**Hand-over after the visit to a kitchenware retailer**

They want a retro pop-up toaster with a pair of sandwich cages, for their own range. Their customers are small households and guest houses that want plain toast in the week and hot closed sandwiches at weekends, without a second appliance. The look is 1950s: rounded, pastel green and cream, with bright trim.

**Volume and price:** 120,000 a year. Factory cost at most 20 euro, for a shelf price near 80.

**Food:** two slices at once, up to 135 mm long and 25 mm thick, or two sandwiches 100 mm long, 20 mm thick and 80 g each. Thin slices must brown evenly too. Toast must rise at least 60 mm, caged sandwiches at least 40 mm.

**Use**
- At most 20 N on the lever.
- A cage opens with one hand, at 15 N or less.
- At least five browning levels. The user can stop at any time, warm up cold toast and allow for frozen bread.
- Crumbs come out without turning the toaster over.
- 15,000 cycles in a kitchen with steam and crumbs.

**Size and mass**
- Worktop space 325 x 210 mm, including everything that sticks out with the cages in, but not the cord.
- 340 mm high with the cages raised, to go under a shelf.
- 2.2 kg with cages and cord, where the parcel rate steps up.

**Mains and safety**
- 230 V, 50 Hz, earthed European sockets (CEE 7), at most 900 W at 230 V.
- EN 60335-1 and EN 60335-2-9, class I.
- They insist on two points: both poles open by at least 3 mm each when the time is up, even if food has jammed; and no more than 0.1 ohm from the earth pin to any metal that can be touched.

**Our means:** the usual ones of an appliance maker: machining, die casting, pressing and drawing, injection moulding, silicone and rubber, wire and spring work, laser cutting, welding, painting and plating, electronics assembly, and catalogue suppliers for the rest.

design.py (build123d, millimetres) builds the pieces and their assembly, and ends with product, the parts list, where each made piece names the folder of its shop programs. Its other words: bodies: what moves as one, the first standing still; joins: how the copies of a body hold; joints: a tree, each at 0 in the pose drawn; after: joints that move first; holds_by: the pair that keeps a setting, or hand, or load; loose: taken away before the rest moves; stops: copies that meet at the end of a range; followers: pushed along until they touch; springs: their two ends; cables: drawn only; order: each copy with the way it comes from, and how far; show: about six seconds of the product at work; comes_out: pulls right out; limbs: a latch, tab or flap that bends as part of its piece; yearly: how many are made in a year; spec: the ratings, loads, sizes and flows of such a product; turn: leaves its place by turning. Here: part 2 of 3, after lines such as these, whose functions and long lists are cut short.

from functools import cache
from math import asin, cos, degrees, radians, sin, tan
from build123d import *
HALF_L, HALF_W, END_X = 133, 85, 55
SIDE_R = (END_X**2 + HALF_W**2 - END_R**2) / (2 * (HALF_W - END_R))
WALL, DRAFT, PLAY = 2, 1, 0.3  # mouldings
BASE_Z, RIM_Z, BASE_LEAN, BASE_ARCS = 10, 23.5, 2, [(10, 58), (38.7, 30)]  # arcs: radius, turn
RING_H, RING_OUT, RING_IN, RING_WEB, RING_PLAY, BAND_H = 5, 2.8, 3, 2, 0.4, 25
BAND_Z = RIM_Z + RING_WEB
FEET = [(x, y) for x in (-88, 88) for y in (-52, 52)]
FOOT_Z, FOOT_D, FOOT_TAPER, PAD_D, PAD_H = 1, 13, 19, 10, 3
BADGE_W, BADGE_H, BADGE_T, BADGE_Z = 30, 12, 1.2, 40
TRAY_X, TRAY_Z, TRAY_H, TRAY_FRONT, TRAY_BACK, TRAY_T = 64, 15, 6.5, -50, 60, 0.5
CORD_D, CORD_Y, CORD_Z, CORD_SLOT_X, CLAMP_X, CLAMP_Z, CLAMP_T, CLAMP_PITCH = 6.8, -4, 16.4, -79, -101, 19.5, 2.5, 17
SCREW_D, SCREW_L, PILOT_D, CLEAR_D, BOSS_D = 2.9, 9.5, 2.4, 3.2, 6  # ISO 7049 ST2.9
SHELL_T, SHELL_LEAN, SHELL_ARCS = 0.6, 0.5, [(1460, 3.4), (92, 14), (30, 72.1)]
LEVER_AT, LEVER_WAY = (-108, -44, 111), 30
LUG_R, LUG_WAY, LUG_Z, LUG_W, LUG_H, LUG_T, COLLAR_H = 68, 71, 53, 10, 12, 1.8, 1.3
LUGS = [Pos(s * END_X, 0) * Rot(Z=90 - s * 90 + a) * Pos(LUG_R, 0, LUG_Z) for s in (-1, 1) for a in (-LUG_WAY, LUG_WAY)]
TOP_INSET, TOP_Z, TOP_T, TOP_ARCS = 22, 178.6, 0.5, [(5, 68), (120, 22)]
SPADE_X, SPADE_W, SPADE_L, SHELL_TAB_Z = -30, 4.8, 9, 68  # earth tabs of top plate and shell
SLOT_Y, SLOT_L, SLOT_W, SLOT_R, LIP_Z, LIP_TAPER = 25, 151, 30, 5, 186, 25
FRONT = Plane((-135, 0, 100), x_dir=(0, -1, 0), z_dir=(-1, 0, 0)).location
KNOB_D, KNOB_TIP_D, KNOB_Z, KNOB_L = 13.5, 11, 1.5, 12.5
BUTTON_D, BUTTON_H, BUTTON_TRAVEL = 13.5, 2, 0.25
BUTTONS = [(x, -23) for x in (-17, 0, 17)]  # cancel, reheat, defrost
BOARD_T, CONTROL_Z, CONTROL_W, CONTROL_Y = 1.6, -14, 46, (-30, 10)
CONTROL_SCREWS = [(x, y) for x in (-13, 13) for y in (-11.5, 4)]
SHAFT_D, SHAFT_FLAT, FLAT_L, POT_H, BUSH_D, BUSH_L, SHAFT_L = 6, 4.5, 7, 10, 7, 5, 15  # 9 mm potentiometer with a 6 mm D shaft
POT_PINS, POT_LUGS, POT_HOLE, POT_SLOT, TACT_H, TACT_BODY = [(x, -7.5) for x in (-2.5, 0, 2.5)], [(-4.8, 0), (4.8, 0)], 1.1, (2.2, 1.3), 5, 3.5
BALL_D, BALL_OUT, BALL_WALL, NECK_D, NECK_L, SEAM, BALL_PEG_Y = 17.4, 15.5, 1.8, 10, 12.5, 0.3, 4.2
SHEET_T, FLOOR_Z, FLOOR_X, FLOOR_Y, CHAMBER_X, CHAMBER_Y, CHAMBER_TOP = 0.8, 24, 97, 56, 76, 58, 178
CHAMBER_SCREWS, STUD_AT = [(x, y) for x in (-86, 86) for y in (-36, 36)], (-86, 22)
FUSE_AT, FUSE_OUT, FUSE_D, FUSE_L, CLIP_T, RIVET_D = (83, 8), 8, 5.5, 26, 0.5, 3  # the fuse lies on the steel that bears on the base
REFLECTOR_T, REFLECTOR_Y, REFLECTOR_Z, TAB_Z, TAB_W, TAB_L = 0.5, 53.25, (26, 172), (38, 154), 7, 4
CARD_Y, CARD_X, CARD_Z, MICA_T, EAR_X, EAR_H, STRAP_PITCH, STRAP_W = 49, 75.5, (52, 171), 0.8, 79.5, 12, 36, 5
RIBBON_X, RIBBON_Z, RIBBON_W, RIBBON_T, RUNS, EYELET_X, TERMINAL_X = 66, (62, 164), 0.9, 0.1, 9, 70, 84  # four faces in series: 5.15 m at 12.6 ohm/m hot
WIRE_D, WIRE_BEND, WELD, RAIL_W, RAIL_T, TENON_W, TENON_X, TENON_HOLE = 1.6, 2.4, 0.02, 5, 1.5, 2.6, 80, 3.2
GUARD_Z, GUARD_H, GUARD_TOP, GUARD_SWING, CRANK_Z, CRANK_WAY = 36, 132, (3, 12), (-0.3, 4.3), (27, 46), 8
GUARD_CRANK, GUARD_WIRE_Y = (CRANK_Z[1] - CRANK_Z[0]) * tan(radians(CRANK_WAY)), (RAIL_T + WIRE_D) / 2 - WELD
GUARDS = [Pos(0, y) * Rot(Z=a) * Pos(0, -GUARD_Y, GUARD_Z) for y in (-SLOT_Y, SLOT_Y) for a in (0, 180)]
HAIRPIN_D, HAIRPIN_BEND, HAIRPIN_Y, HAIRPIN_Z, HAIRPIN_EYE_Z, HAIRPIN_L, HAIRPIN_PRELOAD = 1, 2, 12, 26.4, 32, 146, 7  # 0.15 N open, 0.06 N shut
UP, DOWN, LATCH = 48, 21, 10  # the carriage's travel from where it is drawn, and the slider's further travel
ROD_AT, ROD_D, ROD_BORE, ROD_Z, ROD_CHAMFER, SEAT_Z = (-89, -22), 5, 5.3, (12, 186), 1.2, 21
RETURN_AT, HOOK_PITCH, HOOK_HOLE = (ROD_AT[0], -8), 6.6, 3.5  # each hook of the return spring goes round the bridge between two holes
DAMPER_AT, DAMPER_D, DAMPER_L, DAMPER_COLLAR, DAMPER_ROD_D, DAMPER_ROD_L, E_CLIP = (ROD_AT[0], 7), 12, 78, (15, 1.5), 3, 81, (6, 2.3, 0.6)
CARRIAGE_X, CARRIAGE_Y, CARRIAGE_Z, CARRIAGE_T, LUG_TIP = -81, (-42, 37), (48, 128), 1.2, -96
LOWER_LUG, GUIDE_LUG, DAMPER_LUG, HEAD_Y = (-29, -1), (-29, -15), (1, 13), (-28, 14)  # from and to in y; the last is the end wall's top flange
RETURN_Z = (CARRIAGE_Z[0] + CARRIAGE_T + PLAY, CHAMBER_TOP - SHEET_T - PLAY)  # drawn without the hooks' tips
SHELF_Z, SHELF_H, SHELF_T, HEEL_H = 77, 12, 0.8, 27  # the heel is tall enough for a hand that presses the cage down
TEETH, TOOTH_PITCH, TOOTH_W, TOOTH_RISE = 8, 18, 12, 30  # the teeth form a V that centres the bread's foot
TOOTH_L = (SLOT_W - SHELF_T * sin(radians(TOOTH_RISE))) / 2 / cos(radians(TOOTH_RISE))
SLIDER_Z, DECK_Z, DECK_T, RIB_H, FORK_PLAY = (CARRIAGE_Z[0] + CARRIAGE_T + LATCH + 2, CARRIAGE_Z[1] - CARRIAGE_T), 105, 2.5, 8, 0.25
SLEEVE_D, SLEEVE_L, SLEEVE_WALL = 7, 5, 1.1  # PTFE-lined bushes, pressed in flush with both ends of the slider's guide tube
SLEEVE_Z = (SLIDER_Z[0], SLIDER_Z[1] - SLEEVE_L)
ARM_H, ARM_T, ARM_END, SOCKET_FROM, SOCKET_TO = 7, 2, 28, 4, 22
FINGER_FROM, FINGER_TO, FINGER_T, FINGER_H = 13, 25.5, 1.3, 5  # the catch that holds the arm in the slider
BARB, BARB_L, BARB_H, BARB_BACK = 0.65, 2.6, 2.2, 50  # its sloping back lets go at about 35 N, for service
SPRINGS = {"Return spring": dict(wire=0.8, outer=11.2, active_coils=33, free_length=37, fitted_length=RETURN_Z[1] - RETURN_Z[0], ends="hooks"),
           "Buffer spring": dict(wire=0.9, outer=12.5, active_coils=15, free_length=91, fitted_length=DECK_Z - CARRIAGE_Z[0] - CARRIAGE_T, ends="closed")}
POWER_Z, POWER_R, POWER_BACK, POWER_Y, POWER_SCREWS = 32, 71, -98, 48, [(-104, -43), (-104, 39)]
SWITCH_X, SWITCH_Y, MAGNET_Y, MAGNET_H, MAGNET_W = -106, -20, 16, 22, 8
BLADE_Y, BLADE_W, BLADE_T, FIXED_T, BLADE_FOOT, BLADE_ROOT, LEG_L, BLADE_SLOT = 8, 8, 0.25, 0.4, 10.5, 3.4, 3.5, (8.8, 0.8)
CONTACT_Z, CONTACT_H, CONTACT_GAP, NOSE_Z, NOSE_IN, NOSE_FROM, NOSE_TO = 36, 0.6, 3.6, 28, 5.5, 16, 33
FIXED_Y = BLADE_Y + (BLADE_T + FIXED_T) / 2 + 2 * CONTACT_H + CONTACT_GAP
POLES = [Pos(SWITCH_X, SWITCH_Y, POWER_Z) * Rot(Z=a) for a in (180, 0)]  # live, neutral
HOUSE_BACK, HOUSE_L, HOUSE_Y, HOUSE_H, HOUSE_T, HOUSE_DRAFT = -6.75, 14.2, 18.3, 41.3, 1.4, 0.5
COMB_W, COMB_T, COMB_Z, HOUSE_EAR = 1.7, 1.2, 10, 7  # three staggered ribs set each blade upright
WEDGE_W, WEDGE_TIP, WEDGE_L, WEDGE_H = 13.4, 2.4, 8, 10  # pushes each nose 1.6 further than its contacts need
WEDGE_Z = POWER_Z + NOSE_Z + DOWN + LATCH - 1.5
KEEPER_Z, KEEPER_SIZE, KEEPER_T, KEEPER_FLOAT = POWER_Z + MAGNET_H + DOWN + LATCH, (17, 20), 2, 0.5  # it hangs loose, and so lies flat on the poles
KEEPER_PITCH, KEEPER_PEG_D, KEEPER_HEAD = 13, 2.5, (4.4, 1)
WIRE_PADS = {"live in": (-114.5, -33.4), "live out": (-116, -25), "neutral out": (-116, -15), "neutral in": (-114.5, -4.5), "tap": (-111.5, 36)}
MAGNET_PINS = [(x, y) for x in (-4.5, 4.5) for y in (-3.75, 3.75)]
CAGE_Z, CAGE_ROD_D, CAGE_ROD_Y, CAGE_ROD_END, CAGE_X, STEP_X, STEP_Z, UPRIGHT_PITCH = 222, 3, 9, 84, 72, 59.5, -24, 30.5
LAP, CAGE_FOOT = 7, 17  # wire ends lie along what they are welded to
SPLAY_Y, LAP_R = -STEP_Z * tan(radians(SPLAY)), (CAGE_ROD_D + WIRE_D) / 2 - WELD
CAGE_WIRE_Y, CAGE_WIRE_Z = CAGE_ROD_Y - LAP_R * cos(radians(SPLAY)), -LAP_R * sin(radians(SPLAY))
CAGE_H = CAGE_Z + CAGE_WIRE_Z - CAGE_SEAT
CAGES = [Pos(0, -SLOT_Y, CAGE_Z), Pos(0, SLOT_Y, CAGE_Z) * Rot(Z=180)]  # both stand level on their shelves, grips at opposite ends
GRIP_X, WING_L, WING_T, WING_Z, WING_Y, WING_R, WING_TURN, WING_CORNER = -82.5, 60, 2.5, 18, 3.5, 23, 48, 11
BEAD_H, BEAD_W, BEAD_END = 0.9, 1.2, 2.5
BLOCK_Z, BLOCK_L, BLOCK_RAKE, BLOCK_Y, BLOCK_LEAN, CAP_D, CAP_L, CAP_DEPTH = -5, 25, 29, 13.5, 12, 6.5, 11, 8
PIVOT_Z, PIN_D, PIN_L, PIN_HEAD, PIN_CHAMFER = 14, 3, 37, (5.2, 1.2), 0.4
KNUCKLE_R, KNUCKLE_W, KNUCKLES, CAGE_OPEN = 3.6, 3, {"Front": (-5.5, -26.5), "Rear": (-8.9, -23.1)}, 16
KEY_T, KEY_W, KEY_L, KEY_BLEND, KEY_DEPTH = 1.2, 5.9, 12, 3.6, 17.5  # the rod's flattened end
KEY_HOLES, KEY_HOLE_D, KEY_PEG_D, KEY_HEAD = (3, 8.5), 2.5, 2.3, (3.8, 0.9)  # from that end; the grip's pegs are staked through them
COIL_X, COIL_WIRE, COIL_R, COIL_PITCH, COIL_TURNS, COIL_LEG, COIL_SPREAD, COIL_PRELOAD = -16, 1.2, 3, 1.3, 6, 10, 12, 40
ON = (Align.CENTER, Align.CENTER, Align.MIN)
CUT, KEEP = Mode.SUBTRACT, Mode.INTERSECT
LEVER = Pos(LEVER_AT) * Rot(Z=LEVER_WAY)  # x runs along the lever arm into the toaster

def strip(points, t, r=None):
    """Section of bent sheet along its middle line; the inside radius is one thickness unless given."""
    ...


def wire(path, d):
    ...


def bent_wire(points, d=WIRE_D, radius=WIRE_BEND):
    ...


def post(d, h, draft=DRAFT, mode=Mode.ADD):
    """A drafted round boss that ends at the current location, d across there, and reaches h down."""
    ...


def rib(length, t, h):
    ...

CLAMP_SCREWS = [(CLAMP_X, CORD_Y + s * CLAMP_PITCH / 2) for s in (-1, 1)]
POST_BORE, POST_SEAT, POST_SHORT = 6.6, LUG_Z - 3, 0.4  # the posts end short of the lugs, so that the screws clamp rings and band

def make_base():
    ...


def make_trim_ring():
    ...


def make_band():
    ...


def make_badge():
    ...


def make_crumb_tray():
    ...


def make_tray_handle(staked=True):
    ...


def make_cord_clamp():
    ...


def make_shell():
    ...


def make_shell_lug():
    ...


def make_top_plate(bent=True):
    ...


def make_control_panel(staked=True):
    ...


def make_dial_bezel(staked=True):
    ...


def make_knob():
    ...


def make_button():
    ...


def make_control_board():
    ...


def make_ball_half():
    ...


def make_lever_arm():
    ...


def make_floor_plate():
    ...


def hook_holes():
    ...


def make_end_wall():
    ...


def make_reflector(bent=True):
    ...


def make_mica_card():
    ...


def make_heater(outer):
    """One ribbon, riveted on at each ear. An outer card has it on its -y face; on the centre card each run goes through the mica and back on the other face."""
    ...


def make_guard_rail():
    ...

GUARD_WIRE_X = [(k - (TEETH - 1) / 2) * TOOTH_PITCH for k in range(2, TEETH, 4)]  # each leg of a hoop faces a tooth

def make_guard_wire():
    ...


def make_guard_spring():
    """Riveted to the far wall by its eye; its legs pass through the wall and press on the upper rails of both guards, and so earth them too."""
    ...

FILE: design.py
# ---------------------------------------------------------------- lift and switch
def make_guide_rod():
    with BuildPart() as rod:
        Cylinder(ROD_D / 2, ROD_Z[1] - ROD_Z[0], align=ON)
        chamfer(rod.edges().filter_by(GeomType.CIRCLE), ROD_CHAMFER)
    return rod.part


def make_coil_spring(name):
    spring = SPRINGS[name]
    with BuildPart() as coil:
        Cylinder(spring["outer"] / 2, spring["fitted_length"], align=ON)
        Cylinder(spring["outer"] / 2 - spring["wire"], spring["fitted_length"], align=ON, mode=CUT)
    return coil.part

def make_carriage():
    t = CARRIAGE_T
    x, low, high = CARRIAGE_X - t / 2, CARRIAGE_Z[0] + t / 2, CARRIAGE_Z[1] - t / 2
    (left, right), foot, head, seat = CARRIAGE_Y, low + 1.5 * t, high - 1.5 * t, SHELF_Z - SHELF_H - 2
    with BuildPart() as carriage:
        with BuildSketch(Plane.YZ.offset(CARRIAGE_X)) as plate:  # the slider's fork runs on the left edge
            Polygon((-33, foot), (3, foot), (12, seat), (right, seat), (right, seat + HEEL_H + 4), (17, DECK_Z + 6), (17, head), (-33, head),
                    (left, DECK_Z + 6), (left, DECK_Z - LATCH - 5), (-33, SHELF_Z), align=None)
            fillet(plate.vertices(), 2)
            with Locations((-3, DECK_Z - 10)):
                RectangleRounded(14, 36, 4, mode=CUT)
        extrude(amount=-t)
        for z, (start, end) in ((low, LOWER_LUG), (high, GUIDE_LUG), (high, DAMPER_LUG)):
            with BuildSketch(Plane.XZ.offset(-end)):
                add(strip([(LUG_TIP, z), (x, z), (x, DECK_Z)], t))
                with Locations((x, (foot + head) / 2)):
                    Rectangle(2 * t, head - foot, mode=CUT)
            extrude(amount=end - start)
        with BuildSketch(Plane.XY.offset(CARRIAGE_Z[0])):
            add(hook_holes())
        extrude(amount=t, mode=CUT)
        with Locations((*ROD_AT, low)):
            Cylinder(ROD_BORE / 2, 3 * (high - low), mode=CUT)
        with Locations((*DAMPER_AT, high)):
            Cylinder(DAMPER_ROD_D / 2 + PLAY, 2 * t, mode=CUT)
    return carriage.part


def make_bread_shelf():
    t, x = SHELF_T, CARRIAGE_X + SHELF_T / 2
    reach, rise = TOOTH_L * cos(radians(TOOTH_RISE)), TOOTH_L * sin(radians(TOOTH_RISE))
    with BuildPart() as shelf:
        with BuildSketch(Plane.XY.offset(-SHELF_H)):
            add(strip([(x, 11), (x, 0), (CHAMBER_X + 4, 0)], t))
        extrude(amount=HEEL_H)
        with BuildSketch(Plane.XZ):
            with Locations((-CHAMBER_X - SHEET_T - 2 * PLAY, -2 * t)):
                Rectangle(3 * CHAMBER_X, HEEL_H, align=Align.MIN)
        extrude(amount=t, both=True, mode=CUT)
        for k in range(TEETH):
            with BuildSketch(Plane.YZ.offset((k - (TEETH - 1) / 2) * TOOTH_PITCH)):
                add(strip([(0, -SHELF_H / 2), (0, 0), ((-1)**k * reach, rise)], t))
            extrude(amount=TOOTH_W / 2, both=True)
    return shelf.part


def wedge(skin=0):
    rows = [(WEDGE_Z - WEDGE_H + 2 * skin, WEDGE_TIP), (WEDGE_Z + 0.4 * skin, WEDGE_W - 2 * skin), (DECK_Z + DECK_T, WEDGE_W + 0.5 - 2 * skin)]
    with BuildPart() as body:
        for z, w in rows:
            with BuildSketch(Plane.XY.offset(z)):
                with Locations((SWITCH_X, SWITCH_Y)):
                    Rectangle(WEDGE_L - 2 * skin + 0.03 * (z - WEDGE_Z), w)
        loft(ruled=True)
    return body.part


def arm_socket(out=0):
    with BuildPart() as socket:
        with Locations(LEVER * Pos(SOCKET_FROM - 1 - out, 0)):
            Box(SOCKET_TO - SOCKET_FROM + 1 + out, ARM_T + 0.15, ARM_H + 0.15, align=(Align.MIN, Align.CENTER, Align.CENTER))
    return socket.part


def finger_window():
    """The room round the catch, through which the mould's halves meet."""
    with BuildPart() as window:
        with BuildSketch():
            Polygon((FINGER_FROM, -3.8), (ARM_END + 5, -3.8), (ARM_END + 5, 1.3), (SOCKET_TO, 1.3), (SOCKET_TO, -0.6), (FINGER_FROM, -0.6), align=None)
        extrude(amount=ARM_H, both=True, taper=-2.5)
    return LEVER * window.part


def finger():
    face = -ARM_T / 2
    with BuildPart() as catch:
        with BuildSketch():
            with Locations((FINGER_TO, face)):
                Rectangle(FINGER_TO - FINGER_FROM + 1, FINGER_T, align=Align.MAX)
        extrude(amount=FINGER_H / 2, both=True, taper=DRAFT)
        with BuildSketch():
            with Locations((FINGER_TO, face)):
                Polygon((0, -BARB), (0, 0), (-BARB / tan(radians(BARB_BACK)), BARB), (-1, BARB), (-BARB_L, 0), (-BARB_L, -BARB), align=None)
        extrude(amount=BARB_H / 2, both=True, taper=DRAFT)
    return LEVER * catch.part


def make_slider(staked=True):
    back, front, spine, top = CARRIAGE_X - CARRIAGE_T - FORK_PLAY, SWITCH_X - 5.5, LUG_TIP - 0.5, DECK_Z + DECK_T
    fork, edge, nose = CARRIAGE_X + 2.5, CARRIAGE_Y[0], SWITCH_X - KEEPER_PITCH / 2 - 3
    with BuildPart() as slider:
        with BuildSketch(Plane.XY.offset(DECK_Z)) as deck:
            Polygon((fork, edge - 4), (fork, GUIDE_LUG[1]), (spine, GUIDE_LUG[1]), (spine, MAGNET_Y + 4), (nose, MAGNET_Y + 4), (nose, MAGNET_Y - 4),
                    (front, 5), (front, -29), (spine, edge - 4), align=None)
            fillet(deck.vertices(), 1.5)
            with Locations((back, edge - PLAY)):
                Rectangle(CARRIAGE_T + 2 * FORK_PLAY, 40, align=Align.MIN, mode=CUT)  # a fork on the carriage's edge keeps the slider from turning
            with Locations((back, edge + 4)):
                Rectangle(10, 40, align=Align.MIN, mode=CUT)
        extrude(amount=DECK_T)
        with BuildSketch(Plane.XY.offset(DECK_Z)):
            with Locations(Pos(LEVER_AT[:2]) * Rot(Z=LEVER_WAY) * Pos(SOCKET_FROM, 0)):
                RectangleRounded(FINGER_TO - SOCKET_FROM, ARM_T + 5, 1, align=(Align.MIN, Align.CENTER))
        extrude(amount=2 * DECK_T + ARM_H, taper=DRAFT)
        for middle, way, length in (((SWITCH_X + 5.5, -9.5), 0, 55), ((ROD_AT[0] - 6, ROD_AT[1]), 90, 11), ((ROD_AT[0] - 1, ROD_AT[1] - 4.5), 0, 9),
                                    ((SWITCH_X - 1, MAGNET_Y), 90, KEEPER_PITCH)):
            with Locations(Pos(*middle, top + RIB_H) * Rot(Z=way)):
                add(rib(length, 1.6, RIB_H + 0.5))  # ribs tie socket and keeper to the guide tube
        with Locations((*ROD_AT, SLIDER_Z[1])):
            post(SLEEVE_D + 2 * SLEEVE_WALL, SLIDER_Z[1] - DECK_Z, 0.6)
        with Locations(Pos(*ROD_AT, SLIDER_Z[0]) * Rot(X=180)):
            post(SLEEVE_D + 2 * SLEEVE_WALL, DECK_Z - SLIDER_Z[0], 0.6)
        with Locations([Pos(SWITCH_X + s * KEEPER_PITCH / 2, MAGNET_Y, KEEPER_Z + KEEPER_T + KEEPER_FLOAT) * Rot(X=180) for s in (-1, 1)]):
            post(KEEPER_PEG_D + 1.4, DECK_Z - KEEPER_Z - KEEPER_T, 0.6)
            Cylinder(KEEPER_PEG_D / 2, KEEPER_T + KEEPER_FLOAT + (0 if staked else KEEPER_HEAD[1] * (KEEPER_HEAD[0] / KEEPER_PEG_D)**2), align=ON)
            if staked:
                with Locations((0, 0, KEEPER_T + KEEPER_FLOAT)):
                    Cylinder(KEEPER_HEAD[0] / 2, KEEPER_HEAD[1], align=ON)
        add(wedge())
        add(wedge(1.8), mode=CUT)
        add(finger_window(), mode=CUT)
        add(finger())
        add(arm_socket(), mode=CUT)
        with Locations((*ROD_AT, DECK_Z)):
            Cylinder(ROD_BORE / 2, 2 * DECK_Z, mode=CUT)
        with Locations([(*ROD_AT, z) for z in SLEEVE_Z]):
            Cylinder(SLEEVE_D / 2 - 0.03, SLEEVE_L, align=ON, mode=CUT)
    return slider.part


def make_keeper():
    with BuildPart() as keeper:
        with BuildSketch():
            RectangleRounded(*KEEPER_SIZE, 2)
            with GridLocations(KEEPER_PITCH + 5, 0, 2, 1):
                SlotCenterToCenter(5, KEEPER_PEG_D + 0.5, mode=CUT)
        extrude(amount=KEEPER_T)
    return keeper.part

def make_switch_housing():
    """Shuts the blades off from the lever's slot and sets them upright; a board screw holds its ear."""
    back, screw_x, screw_y = Plane.YZ.offset(HOUSE_BACK), POWER_SCREWS[0][0] - SWITCH_X, POWER_SCREWS[0][1] - SWITCH_Y
    upright = (Align.CENTER, Align.MIN)
    with BuildSketch() as outline:
        Rectangle(2 * HOUSE_Y, HOUSE_H, align=upright)
        with Locations((screw_y - HOUSE_EAR / 2, 0)):
            Rectangle(HOUSE_EAR + 2, HOUSE_T, align=Align.MIN)
    with BuildPart() as housing:
        with BuildSketch(back):
            add(outline.sketch)
        extrude(amount=HOUSE_T, taper=HOUSE_DRAFT)
        with BuildSketch(back):
            for y, t in ((BLADE_Y, BLADE_T), (FIXED_Y, FIXED_T)):
                with Locations((y - (t + COMB_W) / 2, 0), (y + (t + COMB_W) / 2, BLADE_ROOT - COMB_T), (y - (t + COMB_W) / 2, COMB_Z)):
                    Rectangle(COMB_W, COMB_T, align=upright)
            mirror(about=Plane.YZ)
        extrude(amount=HOUSE_L - 2, taper=HOUSE_DRAFT)
        with BuildSketch(back):
            add(outline.sketch)
            Rectangle(2 * (HOUSE_Y - HOUSE_T), HOUSE_H - HOUSE_T, align=upright, mode=CUT)
            Rectangle(WEDGE_W + 2.2, HOUSE_H, align=upright, mode=CUT)  # the wedge's way in
        extrude(amount=HOUSE_L, taper=HOUSE_DRAFT)
        with BuildSketch(Plane.YZ.offset(screw_x - CLEAR_D / 2)):
            with Locations((screw_y, 0)):
                Rectangle(CLEAR_D, 4 * HOUSE_T)
        extrude(amount=HOUSE_L, taper=-DRAFT, mode=CUT)
    return housing.part


def blade_outline():
    with BuildSketch() as outline:
        with Locations((0, -LEG_L)):  # soldered in the board at its full width
            Rectangle(BLADE_W, LEG_L + CONTACT_Z + 3, align=(Align.CENTER, Align.MIN))
        Rectangle(BLADE_FOOT, BLADE_ROOT, align=(Align.CENTER, Align.MIN))
        with Locations((0, CONTACT_Z)):
            Circle(0.8, mode=CUT)  # for a 3 x 0.6 contact rivet with a 1.5 shank
    return outline.sketch


def make_moving_blade():
    """The wedge pushes the nose; the tip closes the gap and bends the fixed blade back 2 mm, which gives 0.8 N."""
    with BuildPart() as blade:
        with BuildSketch(Plane.YZ):
            add(strip([(0, -2 * LEG_L), (0, NOSE_FROM), (-NOSE_IN, NOSE_Z), (0, NOSE_TO), (0, 2 * CONTACT_Z)], BLADE_T, 3 * BLADE_T))
        extrude(amount=BLADE_W, both=True)
        with BuildSketch(Plane.XZ):
            add(blade_outline())
        extrude(amount=2 * NOSE_IN, both=True, mode=KEEP)
    return blade.part


def make_fixed_blade():
    with BuildPart() as blade:
        with BuildSketch(Plane.XZ):
            add(blade_outline())
        extrude(amount=FIXED_T / 2, both=True)
    return blade.part

def make_power_board():
    with BuildPart() as board:
        with BuildSketch():
            with Locations((-END_X, 0)):
                Circle(POWER_R)
            with Locations((POWER_BACK, 0)):
                Rectangle(POWER_R, 2 * POWER_Y, align=(Align.MAX, Align.CENTER), mode=KEEP)
            with Locations(POWER_SCREWS):
                Circle(CLEAR_D / 2, mode=CUT)
            with Locations([(SWITCH_X, SWITCH_Y + s * y) for y in (BLADE_Y, FIXED_Y) for s in (-1, 1)]):
                SlotOverall(*BLADE_SLOT, mode=CUT)
            with Locations([(SWITCH_X + x, MAGNET_Y + y) for x, y in MAGNET_PINS]):
                Circle(0.5, mode=CUT)
            with Locations(*WIRE_PADS.values()):
                Circle(0.8, mode=CUT)
        extrude(amount=BOARD_T)
    return board.part


# ---------------------------------------------------------------- sandwich cages
def make_cage_rod():
    start = GRIP_X - KEY_DEPTH
    blend = start + KEY_L + KEY_BLEND
    with BuildPart() as rod:
        with BuildSketch(Plane.XZ):
            Polygon((start, 0), (start, KEY_W / 2), (start + KEY_L, KEY_W / 2), (blend, CAGE_ROD_D / 2), (CAGE_ROD_END, CAGE_ROD_D / 2), (CAGE_ROD_END, 0), align=None)
        revolve(axis=Axis.X)
        with BuildSketch():  # the two faces of the flattened end
            Polygon((start, KEY_T / 2), (start + KEY_L, KEY_T / 2), (blend, CAGE_ROD_D / 2 + 0.1), (blend, KEY_W), (start, KEY_W), align=None)
            mirror(about=Plane.XZ)
        extrude(amount=KEY_W, both=True, mode=CUT)
        with Locations([Pos(start + x, 0) * Rot(X=90) for x in KEY_HOLES]):
            Cylinder(KEY_HOLE_D / 2, KEY_W, mode=CUT)
    return rod.part


FRAME_SIDE = [(CAGE_X - LAP, 0, 0), (CAGE_X, 0, 0), (CAGE_X, SPLAY_Y, STEP_Z), (STEP_X, SPLAY_Y, STEP_Z), (STEP_X, SPLAY_Y, -CAGE_H)]
CAGE_FRAME = FRAME_SIDE + [(-x, y, z) for x, y, z in reversed(FRAME_SIDE)]
SOLE_Z = WIRE_D - WELD - CAGE_H  # the upright lies on the frame's bottom run, and its foot carries the sandwich
CAGE_UPRIGHT = [(LAP, 0, 0), (0, 0, 0), (0, SPLAY_Y, STEP_Z), (0, SPLAY_Y, SOLE_Z), (LAP + WIRE_BEND, SPLAY_Y, SOLE_Z), (LAP + WIRE_BEND, SPLAY_Y - CAGE_FOOT, SOLE_Z)]


def make_cage_frame():
    return bent_wire(CAGE_FRAME)


def make_cage_upright():
    return bent_wire(CAGE_UPRIGHT)


def wing_face(skin=0):
    return JernArc((WING_Y + skin * cos(radians(5)), WING_Z - skin * sin(radians(5))), (sin(radians(5)), cos(radians(5))), WING_R - skin, -WING_TURN)


def grip_inside():
    """All on the inner side of a grip: flat below the pivot, then a land that stops the opening, then the wing's curve."""
    with BuildPart() as inside:
        with BuildSketch(Plane.YZ):
            with BuildLine():
                tip = wing_face() @ 1
                Polyline(tip, (tip.X, 70), (-40, 70), (-40, -40), (0, -40), (0, PIVOT_Z), (3 * tan(radians(CAGE_OPEN / 2)), PIVOT_Z + 3), (WING_Y, WING_Z))
            make_face()
        extrude(amount=2 * WING_L, both=True)
    return inside.part


def grip_block(skin=0):
    height = 33
    with BuildPart() as block:
        with BuildSketch(Plane.XZ):
            Polygon((0, BLOCK_Z), (0, BLOCK_Z + height), (-BLOCK_L - height * tan(radians(BLOCK_RAKE)), BLOCK_Z + height), (-BLOCK_L, BLOCK_Z), align=None)
            if skin:
                offset(amount=-skin, kind=Kind.INTERSECTION)
        extrude(amount=BLOCK_Y + 1, dir=(0, 1, 0), taper=DRAFT)
        face = Plane((0, BLOCK_Y, BLOCK_Z), z_dir=(0, cos(radians(BLOCK_LEAN)), sin(radians(BLOCK_LEAN)))).offset(-skin)
        split(bisect_by=face, keep=Keep.BOTTOM)
        fillet(block.faces().filter_by(face)[0].edges().sort_by(Axis.X)[0], 5 - skin)
    return block.part


def grip_knuckles(half):
    with BuildPart() as knuckles:
        for x in KNUCKLES[half]:
            with BuildPart():
                with BuildSketch(Plane.YZ.offset(x)):
                    with Locations((0, PIVOT_Z)):
                        Circle(KNUCKLE_R)
                    Polygon((0, PIVOT_Z - KNUCKLE_R), (8.7, PIVOT_Z - KNUCKLE_R - 0.4), (8, PIVOT_Z + KNUCKLE_R + 0.4), (0, PIVOT_Z + KNUCKLE_R), align=None)
                extrude(amount=KNUCKLE_W, both=True)
                with BuildSketch(Plane.XZ.offset(KNUCKLE_R + 1)):
                    with Locations((x, PIVOT_Z)):
                        Rectangle(KNUCKLE_W - 0.1, 12)
                extrude(amount=-15, taper=-0.6, mode=KEEP)
    return knuckles.part


def rod_bed():
    """The rod is laid in from the open side: its flat on a pad, its round in a notch of the end wall."""
    r = CAGE_ROD_D / 2 + 0.1
    with BuildPart() as bed:
        for depth, start in ((KEY_T / 2, -KEY_DEPTH - PLAY), (r, KEY_L - KEY_DEPTH - PLAY)):
            with BuildSketch(Plane.XZ.offset(-CAGE_ROD_Y - depth)):
                with Locations((start, 0)):
                    Rectangle(-1.8 - start, KEY_W + PLAY, align=(Align.MIN, Align.CENTER))
            extrude(amount=CAGE_ROD_Y + depth + 1, taper=-DRAFT)
        with BuildSketch(Plane.YZ.offset(-WALL - 1)):
            Polygon((-1, -r - 0.2), (CAGE_ROD_Y, -r), (CAGE_ROD_Y, r), (-1, r + 0.2), align=None)
            with Locations((CAGE_ROD_Y, 0)):
                Circle(r)
        extrude(amount=WALL + 1)
    return bed.part


def grip_bores(half, out=0):
    """The pin's way, which the mould's side core forms."""
    with BuildPart() as bores:
        with Locations(Pos(out, 0, PIVOT_Z) * Rot(Y=-90)):
            Cylinder(PIN_D / 2 + (-0.03 if half == "Front" else 0.12), KNUCKLE_W - KNUCKLES[half][1] + out, align=ON)
            Cylinder(PIN_D / 2 + 0.15, WALL + 1 + out, align=ON)
    return bores.part


def pin_notch():
    with BuildPart() as notch:
        with Locations(Pos(2 - PIN_L, 0, PIVOT_Z) * Rot(Y=90)):
            Cylinder(PIN_D / 2 + 0.15, 8)
    return notch.part


def wing(t):
    with BuildPart() as blade:
        with BuildSketch(Plane.YZ):
            with BuildLine():
                inner, outer = wing_face(), wing_face(t)
                Line(inner @ 0, outer @ 0)
                Line(inner @ 1, outer @ 1)
            make_face()
        extrude(amount=-WING_L)
    return blade.part


def grip(half, staked):
    with BuildPart() as body:
        add(wing(WING_T + BEAD_H))
        top = body.part.bounding_box().max.Z
        with BuildSketch(Plane.XZ) as pad:  # a bead stays along the wing's lower edge and its inner end
            with Locations((-BEAD_END, WING_Z + BEAD_W)):
                Rectangle(WING_L, top - WING_Z, align=(Align.MAX, Align.MIN))
            fillet(pad.vertices().group_by(Axis.Y)[-1].sort_by(Axis.X)[-1], WING_CORNER)
        extrude(amount=20, dir=(0, 1, 0), taper=-DRAFT, mode=CUT)
        add(wing(WING_T))
        with BuildSketch(Plane.XZ) as outline:
            with Locations((0, top + 0.5)):
                Rectangle(WING_L, top, align=Align.MAX)
            fillet(outline.vertices().group_by(Axis.Y)[-1], WING_CORNER)
        extrude(amount=20, dir=(0, 1, 0), taper=DRAFT, mode=KEEP)
        add(grip_block())
        with BuildPart(mode=CUT):
            add(grip_block(WALL))
            with BuildSketch(Plane.XZ.offset(KEY_T / 2 - CAGE_ROD_Y)):
                Rectangle(2 * KEY_DEPTH + 3, KEY_W + 3)  # pad under the rod
            extrude(amount=-8, taper=-DRAFT, mode=CUT)
        add(rod_bed(), mode=CUT)
        with Locations([Pos(x - KEY_DEPTH, CAGE_ROD_Y + KEY_T / 2) * Rot(X=90) for x in KEY_HOLES]):
            Cylinder(KEY_PEG_D / 2, KEY_T + (0 if staked else KEY_HEAD[1] * (KEY_HEAD[0] / KEY_PEG_D)**2), align=ON)
            if staked:
                with Locations((0, 0, KEY_T)):
                    Cylinder(KEY_HEAD[0] / 2, KEY_HEAD[1], align=ON)
        add(grip_inside(), mode=CUT)
        add(pin_notch(), mode=CUT)
        add(grip_knuckles(half))
        add(grip_bores(half), mode=CUT)
    return body.part


def make_front_grip(staked=True):
    return mirror(grip("Front", staked), Plane.XZ)


def make_rear_grip(staked=True):
    return grip("Rear", staked)


def make_rod_cap():
    with BuildPart() as cap:
        Cone(CAP_D / 2, CAP_D / 2 - 0.2, CAP_L, align=ON)
        fillet(cap.edges().group_by(Axis.Z)[-1], 2)
        Cylinder(CAGE_ROD_D / 2 - 0.15, CAP_DEPTH, align=ON, mode=CUT)
    return cap.part


def make_cage_pin():
    """Knurled where it sits in the front grip's first knuckle."""
    with BuildPart() as pin:
        Cylinder(PIN_HEAD[0] / 2, PIN_HEAD[1], align=ON)
        fillet(pin.edges().group_by(Axis.Z)[-1], PIN_CHAMFER)
        Cylinder(PIN_D / 2, PIN_L, align=(Align.CENTER, Align.CENTER, Align.MAX))
        chamfer(pin.edges().group_by(Axis.Z)[0], PIN_CHAMFER)
    return pin.part


COIL_ANGLE = 360 * COIL_TURNS + 180 - 2 * COIL_SPREAD


def cage_spring_path():
    """Wound about z; both legs point toward -y and spread."""
    height = COIL_PITCH * COIL_ANGLE / 360
    coil = Pos(0, 0, -height / 2) * Rot(Z=COIL_SPREAD) * Edge.make_helix(COIL_PITCH, height, COIL_R)
    legs = [Vector(s * sin(radians(COIL_SPREAD)), -cos(radians(COIL_SPREAD))) * COIL_LEG for s in (1, -1)]
    return Wire([Edge.make_line(coil @ 0 + legs[0], coil @ 0), coil, Edge.make_line(coil @ 1, coil @ 1 + legs[1])])


def make_cage_spring():
    return wire(cage_spring_path(), COIL_WIRE)


# ---------------------------------------------------------------- bought parts
def make_screw(d, length, head, high, tip):
    with BuildPart() as screw:
        Cylinder(head / 2, high, align=ON)
        fillet(screw.edges().group_by(Axis.Z)[-1], 0.45 * high)
        Cylinder(d / 2, length - tip, align=(Align.CENTER, Align.CENTER, Align.MAX))
        with Locations((0, 0, -length)):
            Cone(d / 2 - min(tip, 0.4 * d), d / 2, tip, align=ON)
        with Locations((0, 0, high)), PolarLocations(0, 2, angular_range=180):
            Box(0.55 * head, 0.7, high, mode=CUT)
    return screw.part


def make_earth_nut():
    with BuildPart() as nut:
        with BuildSketch():
            RegularPolygon(3.5, 6, major_radius=False)
            Circle(2, mode=CUT)
        extrude(amount=3.2)
    return nut.part


TERMINAL_T, WASHER_T = 0.75, 0.5


def make_spring_washer():
    with BuildPart() as washer:
        Cylinder(4.5, WASHER_T, align=ON)
        Cylinder(2.15, WASHER_T, align=ON, mode=CUT)
    return washer.part


def make_ring_terminal():
    with BuildPart() as terminal:
        with BuildSketch():
            Circle(4)
            Rectangle(7, 2.8, align=(Align.MIN, Align.CENTER))
            Circle(2.15, mode=CUT)
        extrude(amount=TERMINAL_T)
        with BuildSketch(Plane.YZ.offset(6.2)):
            with Locations((0, 1.65)):
                Circle(1.65)
                Circle(0.9, mode=CUT)
        extrude(amount=4.8)
    return terminal.part


def make_weld_tab():
    with BuildPart() as tab:
        with BuildSketch(Plane.XZ):
            add(strip([(-0.4, -8), (-0.4, 1), (-4, 4), (-4, 13)], 0.8))
        extrude(amount=6.3 / 2, both=True)
    return tab.part


def make_thermal_fuse():
    with BuildPart() as fuse:
        with BuildSketch():
            with Locations((FUSE_OUT, 0)):
                Rectangle(FUSE_OUT + 4.5, 10, align=(Align.MAX, Align.CENTER))
            Circle(RIVET_D / 2 + 0.05, mode=CUT)
        extrude(amount=CLIP_T)
        with Locations(Pos(FUSE_OUT, 0, FUSE_D / 2 + CLIP_T) * Rot(X=90)):
            Cylinder(FUSE_D / 2 + CLIP_T, 10)
            Cylinder(FUSE_D / 2, FUSE_L)
    return fuse.part


def make_rivet(grip):
    with BuildPart() as rivet:
        with Locations((0, 0, -1)):
            Sphere(2.8)
        split(bisect_by=Plane.XY)
        mirror(about=Plane.XY.offset(-grip / 2))
        Cylinder(RIVET_D / 2, grip, align=(Align.CENTER, Align.CENTER, Align.MAX))
    return rivet.part


def make_foot_pad():
    with BuildPart() as pad:
        Cone(4.2, PAD_D / 2, PAD_H, align=(Align.CENTER, Align.CENTER, Align.MAX))
    return pad.part


def make_contact(grip):
    """Silver contact rivet as set."""
    with BuildPart() as rivet:
        Cylinder(1.5, CONTACT_H, align=ON)
        with Locations((0, 0, CONTACT_H - 6)):
            Sphere(6, mode=KEEP)
        Cylinder(0.8, grip, align=(Align.CENTER, Align.CENTER, Align.MAX))
        with Locations((0, 0, -grip - 0.2)):
            Cylinder(1.15, 0.4)
    return rivet.part


def make_magnet():
    with BuildPart() as magnet:
        Box(MAGNET_W, 18, MAGNET_H, align=ON)
        with Locations((0, -4.5, 4), (0, 4.5, 4)):
            Box(MAGNET_W, 3, MAGNET_H, align=ON, mode=CUT)  # E core
        Box(MAGNET_W + 5, 11, MAGNET_H - 3, align=ON)  # coil on its bobbin
        with Locations(MAGNET_PINS):
            Cylinder(0.4, 2 * LEG_L)
    return magnet.part


def make_damper():
    with BuildPart() as body:
        Cylinder(DAMPER_D / 2, DAMPER_L, align=ON)
        Cylinder(DAMPER_COLLAR[0] / 2, DAMPER_COLLAR[1], align=(Align.CENTER, Align.CENTER, Align.MAX))
        Cylinder(DAMPER_ROD_D / 2 + 0.05, DAMPER_L, align=ON, mode=CUT)
    return body.part


def make_damper_rod():
    """Its end takes the carriage's lug between a shoulder and a DIN 6799 clip."""
    with BuildPart() as rod:
        Cylinder(DAMPER_ROD_D / 2, DAMPER_ROD_L, align=(Align.CENTER, Align.CENTER, Align.MAX))
        with Locations((0, 0, -CARRIAGE_T)):
            Cylinder(DAMPER_ROD_D, 1.5, align=(Align.CENTER, Align.CENTER, Align.MAX))
        Cylinder(E_CLIP[1] / 2, E_CLIP[2] + 0.04, align=ON)
        with Locations((0, 0, E_CLIP[2] + 0.04)):
            Cylinder(DAMPER_ROD_D / 2, 1.2, align=ON)
    return rod.part


def make_slide_bush():
    with BuildPart() as sleeve:
        Cylinder(SLEEVE_D / 2, SLEEVE_L, align=ON)
        Cylinder(ROD_D / 2 + 0.05, SLEEVE_L, align=ON, mode=CUT)
    return sleeve.part


def make_e_clip():
    with BuildPart() as clip:
        with BuildSketch():
            Circle(E_CLIP[0] / 2)
            Circle(E_CLIP[1] / 2, mode=CUT)
            Rectangle(E_CLIP[0], 2, align=(Align.MIN, Align.CENTER), mode=CUT)
        extrude(amount=E_CLIP[2])
    return clip.part


def make_potentiometer():
    with BuildPart() as body:
        with Locations((0, -0.3)):
            Box(9.5, 10.6, POT_H, align=ON)
        with Locations((0, -5.5, POT_H - 5)):
            Box(8.5, 4.5, 1.6)
        with Locations([(*p, 0.75) for p in POT_PINS]):
            Box(0.8, 0.4, 8.5)
        with Locations([(*p, 3.25) for p in POT_LUGS]):
            Box(0.6, 1.4, 13.5)
        Cylinder(BUSH_D / 2, POT_H + BUSH_L, align=ON)
        with Locations((0, 0, POT_H - 2)):
            Cylinder(SHAFT_D / 2 + 0.06, 20, align=ON, mode=CUT)
    return body.part


def make_potentiometer_shaft():
    with BuildPart() as shaft:
        with Locations((0, 0, POT_H - 1.8)):
            Cylinder(SHAFT_D / 2, SHAFT_L + 1.8, align=ON)
        chamfer(shaft.edges().sort_by(Axis.Z)[-1], 0.5)
        with Locations((0, SHAFT_FLAT - SHAFT_D / 2 + 5, POT_H + SHAFT_L - FLAT_L)):
            Box(10, 10, FLAT_L, align=ON, mode=CUT)
    return shaft.part


def make_tact_switch():
    with BuildPart() as body:
        Box(6, 6, TACT_BODY, align=ON)
        with GridLocations(7.4, 4.5, 2, 2):
            Box(1.6, 0.7, 0.3, align=ON)
        with Locations((0, 0, TACT_BODY - 0.8 - BUTTON_TRAVEL)):
            Cylinder(1.85, 2, align=ON, mode=CUT)
    return body.part


def make_tact_plunger():
    with BuildPart() as plunger:
        with Locations((0, 0, TACT_BODY - 0.8)):
            Cylinder(1.75, TACT_H - TACT_BODY + 0.8, align=ON)
    return plunger.part


PLUG_D, PLUG_L = 39.5, 62


def make_plug():  # CEE 7/7
    with BuildPart() as plug:
        with BuildSketch():
            Circle(18.4)
            with GridLocations(36.8, 0, 2, 1):
                Rectangle(5, 5.4, mode=CUT)
            with GridLocations(0, 52, 1, 2):
                Rectangle(9, 20, mode=CUT)  # channels with the earth strips
        extrude(amount=17.5)
        with Locations((0, 10, 8)):
            Cylinder(2.6, 16, mode=CUT)
        with Locations((0, 0, 17.5)):
            Cylinder(PLUG_D / 2, 4, align=ON)
        with BuildSketch(Plane.XY.offset(21.5)):
            Circle(PLUG_D / 2)
        with BuildSketch(Plane.XY.offset(38)):
            RectangleRounded(22, 15, 6)
        loft()
        with Locations((0, 0, 38)):
            Cone(6.4, 4.4, PLUG_L - 38, align=ON)
        with GridLocations(19, 0, 2, 1):
            Cylinder(2.4, 19, align=(Align.CENTER, Align.CENTER, Align.MAX))
        fillet(plug.edges().group_by(Axis.Z)[0], 1.7)
    return plug.part


# ---------------------------------------------------------------- assembly
FLIP = Rot(X=180)
CONTROL = FRONT * Pos(0, 0, CONTROL_Z)
OUTER_CARDS = [Rot(Z=a) * Pos(0, CARD_Y) for a in (180, 0)]
GRIDS = [cage * Rot(Z=a) * Pos(0, CAGE_WIRE_Y, CAGE_WIRE_Z) for cage in CAGES for a in (180, 0)]
RODS = [cage * Pos(0, s * CAGE_ROD_Y) for cage in CAGES for s in (-1, 1)]
COILS = [cage * Pos(GRIP_X + COIL_X, 0, PIVOT_Z) * Plane((0, 0, 0), x_dir=(0, -1, 0), z_dir=(1, 0, 0)).location for cage in CAGES]
STUD_TOP = FLOOR_Z + 2 * SHEET_T
TERMINALS = [Pos(*STUD_AT, STUD_TOP + k * TERMINAL_T) * Rot(Z=a) for k, a in enumerate((215, 125))]
SHELL_TAB = Pos(0, HALF_W - SIDE_R) * Rot(Z=90 - degrees(asin(SPADE_X / SIDE_R))) * Pos(SIDE_R - SHELL_T - 0.25, 0, SHELL_TAB_Z)

FUSE = Pos(*FUSE_AT, STUD_TOP)
HAIRPINS = [Pos(CHAMBER_X + SHEET_T + HAIRPIN_D / 2, y) for y in (-SLOT_Y, SLOT_Y)]
EAR_TOP = HOUSE_T - (POWER_SCREWS[0][0] - CLEAR_D - SWITCH_X - HOUSE_BACK) * tan(radians(HOUSE_DRAFT))
PLUG = Pos(-100, 180, PLUG_D / 2) * Rot(X=90)

if __name__ == "__main__":
    ring, pad, lug, button, ball = make_trim_ring(), make_foot_pad(), make_shell_lug(), make_button(), make_ball_half()
    end_wall, reflector, rail, guard_wire, shelf = make_end_wall(), make_reflector(), make_guard_rail(), make_guard_wire(), make_bread_shelf()
    mica, outer_heater, hairpin, hairpin_rivet = make_mica_card(), make_heater(outer=True), make_guard_spring(), make_rivet(HAIRPIN_D + SHEET_T)
    moving, fixed, moving_contact, fixed_contact = make_moving_blade(), make_fixed_blade(), make_contact(BLADE_T), make_contact(FIXED_T)
    cage_rod, cage_frame, upright, cap, pin = make_cage_rod(), make_cage_frame(), make_cage_upright(), make_rod_cap(), make_cage_pin()
    front_grip, rear_grip, cage_spring = make_front_grip(), make_rear_grip(), make_cage_spring()
    tapping, case_screw = make_screw(SCREW_D, SCREW_L, 5.5, 2.4, 2.3), make_screw(3, 6, 5.6, 2.4, 0.35)
    tact, plunger, terminal, sleeve = make_tact_switch(), make_tact_plunger(), make_ring_terminal(), make_slide_bush()
    assembly = Compound(children=[
        Pos() * make_base(),  # Base-1
        *[Pos(*p, PAD_H) * pad for p in FEET],  # Foot pad
        *[Pos(0, 0, z + RING_WEB / 2) * ring for z in (RIM_Z, BAND_Z + BAND_H)],  # Trim ring
        Pos(0, 0, BAND_Z) * make_band(),  # Band-1

        Pos(-HALF_L, 0, BADGE_Z) * make_badge(),  # Badge-1
        Pos() * make_shell(),  # Shell-1
        *[place * lug for place in LUGS],  # Shell lug
        *[place * Pos(0, 0, POST_SEAT - LUG_Z) * FLIP * case_screw for place in LUGS],  # Case screw
        SHELL_TAB * make_weld_tab(),  # Earth tab-1
        Pos() * make_top_plate(),  # Top plate-1
        FRONT * make_control_panel(),  # Control panel-1
        FRONT * make_dial_bezel(),  # Dial bezel-1
        FRONT * Pos(0, 0, KNOB_Z) * make_knob(),  # Knob-1
        *[FRONT * Pos(p) * button for p in BUTTONS],  # Button
        CONTROL * Pos(0, 0, -BOARD_T) * make_control_board(),  # Control board-1
        CONTROL * make_potentiometer(),  # Potentiometer-1
        CONTROL * make_potentiometer_shaft(),  # Potentiometer shaft-1
        *[CONTROL * Pos(p) * tact for p in BUTTONS],  # Tact switch
        *[CONTROL * Pos(p) * plunger for p in BUTTONS],  # Tact plunger
        *[CONTROL * Pos(*p, -BOARD_T) * FLIP * tapping for p in CONTROL_SCREWS],  # Control screw
        Pos(0, 0, TRAY_Z) * make_crumb_tray(),  # Crumb tray-1
        Pos() * make_tray_handle(),  # Tray handle-1
        Pos(CLAMP_X, CORD_Y, CLAMP_Z) * make_cord_clamp(),  # Cord clamp-1
        *[Pos(*p, CLAMP_Z + CLAMP_T) * tapping for p in CLAMP_SCREWS],  # Clamp screw
        PLUG * make_plug(),  # Mains plug-1
        Pos(0, 0, FLOOR_Z) * make_floor_plate(),  # Floor plate-1
        *[Rot(Z=a) * end_wall for a in (0, 180)],  # End wall
        *[Pos(*p, STUD_TOP) * tapping for p in CHAMBER_SCREWS],  # Chamber screw
        *[Rot(Z=a) * Pos(0, REFLECTOR_Y) * reflector for a in (180, 0)],  # Reflector
        *[place * mica for place in (*OUTER_CARDS, Pos())],  # Mica card
        *[place * outer_heater for place in OUTER_CARDS],  # Outer heater
        Pos() * make_heater(outer=False),  # Centre heater-1
        FUSE * make_thermal_fuse(),  # Thermal fuse-1
        FUSE * Pos(0, 0, CLIP_T) * make_rivet(CLIP_T + 2 * SHEET_T),  # Fuse rivet-1
        *[place * Pos(p) * rail for place in GUARDS for p in ((0, GUARD_CRANK, GUARD_H), (0, 0, 0))],  # Guard rail
        *[place * Pos(x, GUARD_WIRE_Y) * guard_wire for place in GUARDS for x in GUARD_WIRE_X],  # Guard wire
        *[place * hairpin for place in HAIRPINS],  # Guard spring
        *[place * Pos(HAIRPIN_D / 2, 0, HAIRPIN_EYE_Z) * Rot(Y=90) * hairpin_rivet for place in HAIRPINS],  # Spring rivet
        Pos(*STUD_AT, FLOOR_Z) * FLIP * make_screw(4, 8, 8, 3.1, 0.45),  # Earth stud-1
        *[place * terminal for place in TERMINALS],  # Earth terminal
        Pos(*STUD_AT, STUD_TOP + 2 * TERMINAL_T) * make_spring_washer(),  # Earth washer-1
        Pos(*STUD_AT, STUD_TOP + 2 * TERMINAL_T + WASHER_T) * make_earth_nut(),  # Earth nut-1
        Pos(*ROD_AT, ROD_Z[0]) * make_guide_rod(),  # Guide rod-1
        Pos(*RETURN_AT, RETURN_Z[0]) * Rot(Z=90) * make_coil_spring("Return spring"),  # Return spring-1
        Pos(*DAMPER_AT, FLOOR_Z) * make_damper(),  # Damper-1
        Pos(*DAMPER_AT, CARRIAGE_Z[1]) * make_damper_rod(),  # Damper rod-1
        Pos(*DAMPER_AT, CARRIAGE_Z[1]) * make_e_clip(),  # Damper clip-1
        Pos(*ROD_AT, CARRIAGE_Z[0] + CARRIAGE_T) * make_coil_spring("Buffer spring"),  # Buffer spring-1
        Pos() * make_carriage(),  # Carriage-1
        *[Pos(0, y, SHELF_Z) * shelf for y in (-SLOT_Y, SLOT_Y)],  # Bread shelf
        Pos() * make_slider(),  # Slider-1
        *[Pos(*ROD_AT, z) * sleeve for z in SLEEVE_Z],  # Slide bush
        Pos(SWITCH_X, MAGNET_Y, KEEPER_Z) * make_keeper(),  # Keeper-1
        LEVER * make_lever_arm(),  # Lever arm-1
        *[LEVER * Pos(-BALL_OUT, 0) * Rot(X=a) * ball for a in (0, 180)],  # Ball half
        Pos(0, 0, POWER_Z - BOARD_T) * make_power_board(),  # Power board-1
        Pos(SWITCH_X, SWITCH_Y, POWER_Z) * make_switch_housing(),  # Switch housing-1
        *[Pos(*p, POWER_Z + z) * tapping for p, z in zip(POWER_SCREWS, (EAR_TOP, 0))],  # Board screw
        Pos(SWITCH_X, MAGNET_Y, POWER_Z) * make_magnet(),  # Holding magnet-1
        *[pole * Pos(0, BLADE_Y) * moving for pole in POLES],  # Moving blade
        *[pole * Pos(0, FIXED_Y) * fixed for pole in POLES],  # Fixed blade
        *[pole * Pos(0, BLADE_Y + BLADE_T / 2, CONTACT_Z) * Rot(X=-90) * moving_contact for pole in POLES],  # Moving contact
        *[pole * Pos(0, FIXED_Y - FIXED_T / 2, CONTACT_Z) * Rot(X=90) * fixed_contact for pole in POLES],  # Fixed contact
        *[place * cage_rod for place in RODS],  # Cage rod
        *[place * Pos(CAGE_ROD_END - CAP_DEPTH, 0) * Rot(Y=90) * cap for place in RODS],  # Rod cap
        *[place * cage_frame for place in GRIDS],  # Cage frame
        *[place * Pos(k * UPRIGHT_PITCH, 0) * upright for place in GRIDS for k in (-1, 0, 1)],  # Cage upright
        *[cage * Pos(GRIP_X, 0) * front_grip for cage in CAGES],  # Front grip
        *[cage * Pos(GRIP_X, 0) * rear_grip for cage in CAGES],  # Rear grip
        *[cage * Pos(GRIP_X, 0, PIVOT_Z) * Rot(Y=90) * pin for cage in CAGES],  # Cage pin
        *[place * cage_spring for place in COILS],  # Cage spring
    ])


def copies(name, *numbers):
    return [f"{name}-{n}" for n in numbers]


def every(name, count):
    return copies(name, *range(1, count + 1))


def at(place, *point):
    return list((place * Pos(*point)).position)


def made(folder, material, finish, **words):
    return {"folder": folder, "material": material, "finish": finish, **words}


def put(names, way, travel):
    return {"put": [names] if isinstance(names, str) else names, "from": way, "travel": travel}


def lead(d, finish, *stops):
    return {"d": d, "finish": finish, "through": [["frame", list(point), list(way)] for point, way in stops]}


def grid(n):
    return [f"Cage rod-{n}", f"Rod cap-{n}", f"Cage frame-{n}", *copies("Cage upright", 3 * n - 2, 3 * n - 1, 3 * n)]


def guard(n):
    """Upper rail, lower rail and two hoops."""
    return [*copies("Guard rail", 2 * n - 1, 2 * n), *copies("Guard wire", 2 * n - 1, 2 * n)]


def guard_steps(n):
    return {"group": f"guard {n}", "steps": [put(guard(n)[:2], Z, 20), put(guard(n)[2:], Y if n % 2 else NY, 20)]}


def cage_steps(c):
    s, halves = 1 if c == 1 else -1, []
    for n, grip_name, inward in ((2 * c - 1, f"Front grip-{c}", s), (2 * c, f"Rear grip-{c}", -s)):
        rod, cap, frame, *uprights = grid(n)
        halves.append({"group": f"grid {n}", "steps": [put(rod, Z, 10), put(frame, [0, inward, 0], 20), put(uprights, [0, inward, 0], 20),
                                                       put(grip_name, [0, -inward, 0], 25), put(cap, [s, 0, 0], 15)]})
    return [*halves, {"group": f"cage {c}", "steps": [put(f"@grid {2 * c - 1}", Z, 10), put(f"Cage spring-{c}", [0, s, 0], 20),
                                                      put(f"@grid {2 * c}", [0, s, 0], 30), put(f"Cage pin-{c}", [s, 0, 0], 40)]},
            put(f"@cage {c}", Z, 130)]


X, NX, Y, NY, Z, NZ = [1, 0, 0], [-1, 0, 0], [0, 1, 0], [0, -1, 0], [0, 0, 1], [0, 0, -1]
CREAM, GREEN, ZINC, STEEL = "#e4ddcf plastic", "#93c29f paint", "zinc steel", "stainless steel"
COATED, STAINLESS, CHAMBER_STEEL = "galvanised steel DX51D", "stainless steel 304", "stainless steel 430"  # no zinc beside the ribbons
DAMPER = "one-way linear damper 12 x 70 stroke, 15 N s/m drawing out, 130 C"
HEATER = "mica toaster element set, 3 cards in series, 230 V 810 W, 65 ohm, with 12 V tap"
HEATERS = ["Outer heater-1", "Outer heater-2", "Centre heater-1"]
POT, TACT = "PCB potentiometer 9 mm, 100k linear, M7 bush, D shaft 15", "tactile switch 6 x 6 x 5, surface mount, 1.6 N"
CONTACT = {"bought": "AgNi switch contact, riveted in, 250 V 5 A", "material": "copper", "finish": "silver", "grams": 0.05}
TAPPING = {"bought": "TAPPING 2.9x9.5"}
RIBBON_Y = CARD_Y - (MICA_T + RIBBON_T) / 2
CORD_END, SHELL_TAB_END = (CLAMP_X - 7, CORD_Y, CORD_Z), at(SHELL_TAB, -4, 0, 13)
SPADE_Y = HALF_W - SIDE_R + ((SIDE_R - TOP_INSET - TOP_T / 2)**2 - SPADE_X**2)**0.5
FUSE_ENDS = [(FUSE_OUT, s * FUSE_L / 2, FUSE_D / 2 + CLIP_T) for s in (-1, 1)]
POLE_NAMES, LEAF_NAMES, CAGE_LIFT = ("live pole", "neutral pole"), {"left leaf": -1, "right leaf": 1}, 145
OUTWARD = [-cos(radians(LEVER_WAY)), -sin(radians(LEVER_WAY)), 0]

product = {
    "name": "Retro two-slot toaster with sandwich cages",
    "yearly": 120000,
    "pieces": {
        "Base": made("base", "PP V0", CREAM),
        "Trim ring": made("trim_ring", "ABS", "chrome"),
        "Band": made("band", "PC-ABS V0", CREAM),
        "Badge": made("badge", "ABS", "chrome"),
        "Shell": made("shell", "steel DC01", GREEN),
        "Shell lug": made("shell_lug", "steel DC01", GREEN),
        "Top plate": made("top_plate", STAINLESS, STEEL, set=True),
        "Control panel": made("control_panel", "PC-ABS V0", CREAM, set=True),
        "Dial bezel": made("dial_bezel", "ABS", "chrome", set=True),
        "Knob": made("knob", "ABS", "black plastic"),
        "Button": made("button", "ABS", "black plastic"),
        "Control board": made("control_board", "FR4", "green plastic"),
        "Crumb tray": made("crumb_tray", "stainless steel 430", STEEL),
        "Tray handle": made("tray_handle", "PP V0", CREAM, set=True),
        "Cord clamp": made("cord_clamp", "PA6-GF30 V0", "white plastic"),
        "Floor plate": made("floor_plate", COATED, ZINC),
        "End wall": made("end_wall", CHAMBER_STEEL, STEEL),
        "Reflector": made("reflector", CHAMBER_STEEL, STEEL, set=True),
        "Guard rail": made("guard_rail", CHAMBER_STEEL, STEEL),
        "Guard wire": made("guard_wire", STAINLESS, STEEL),
        "Guard spring": made("guard_spring", "stainless spring steel 301", STEEL, flexible=True),
        "Guide rod": made("guide_rod", STAINLESS, STEEL),
        "Return spring": made("return_spring", "spring steel", ZINC),
        "Buffer spring": made("buffer_spring", "spring steel", "blackened steel"),
        "Carriage": made("carriage", COATED, ZINC),
        "Bread shelf": made("bread_shelf", CHAMBER_STEEL, STEEL),
        "Slider": made("slider", "PPS-GF40", "#c8b48c plastic", set=True),
        "Keeper": made("keeper", "steel DC01", ZINC),
        "Lever arm": made("lever_arm", "PPS-GF40", "black plastic"),
        "Ball half": made("ball_half", "ABS", "chrome"),
        "Power board": made("power_board", "FR4", "green plastic"),
        "Switch housing": made("switch_housing", "PBT-GF30 V0", "black plastic"),
        "Moving blade": made("moving_blade", "phosphor bronze", "phosphor bronze"),
        "Fixed blade": made("fixed_blade", "phosphor bronze", "phosphor bronze"),
        "Cage rod": made("cage_rod", STAINLESS, STEEL),
        "Cage frame": made("cage_frame", STAINLESS, STEEL),
        "Cage upright": made("cage_upright", STAINLESS, STEEL),
        "Rod cap": made("rod_cap", "silicone", CREAM),
        "Front grip": made("front_grip", "PBT-GF30", CREAM, set=True),
        "Rear grip": made("rear_grip", "PBT-GF30", CREAM, set=True),
        "Cage pin": made("cage_pin", STAINLESS, STEEL),
        "Cage spring": made("cage_spring", "stainless spring steel 301", STEEL),
        "Mica card": {"bought": HEATER, "material": "mica", "finish": "#b9ad94 paint", "grams": 34},
        "Outer heater": {"bought": HEATER, "material": "nichrome", "finish": "blackened steel", "grams": 1.3},
        "Centre heater": {"bought": HEATER, "material": "nichrome", "finish": "blackened steel", "grams": 2.2},
        "Holding magnet": {"bought": "holding electromagnet, E core 8 x 18, 12 V 0.6 W, 33 N", "material": "steel", "finish": "copper", "grams": 23},
        "Damper": {"bought": DAMPER, "material": "aluminium", "finish": "aluminium", "grams": 14},
        "Damper rod": {"bought": DAMPER, "material": "stainless steel", "finish": STEEL, "grams": 4.8},
        "Damper clip": {"bought": "DIN6799 2.3"},
        "Slide bush": {"bought": "PTFE-lined dry bush 5 x 7 x 5, steel back", "material": "steel", "finish": "tin", "grams": 0.7},
        "Potentiometer": {"bought": POT, "material": "zinc steel", "finish": ZINC, "grams": 3.4},
        "Potentiometer shaft": {"bought": POT, "material": "aluminium", "finish": "aluminium", "grams": 1.1},
        "Tact switch": {"bought": TACT, "material": "pa6", "finish": "black plastic", "grams": 0.25},
        "Tact plunger": {"bought": TACT, "material": "pom", "finish": "grey plastic", "grams": 0.03},
        "Moving contact": CONTACT, "Fixed contact": CONTACT,
        "Thermal fuse": {"bought": "one-shot thermal fuse 133 C, 250 V 10 A, in a glass-fibre sleeve and steel clip", "material": "steel", "finish": ZINC, "grams": 2.5},
        "Fuse rivet": {"bought": "RIVET 3x2.1"},
        "Spring rivet": {"bought": "RIVET 3x1.8"},
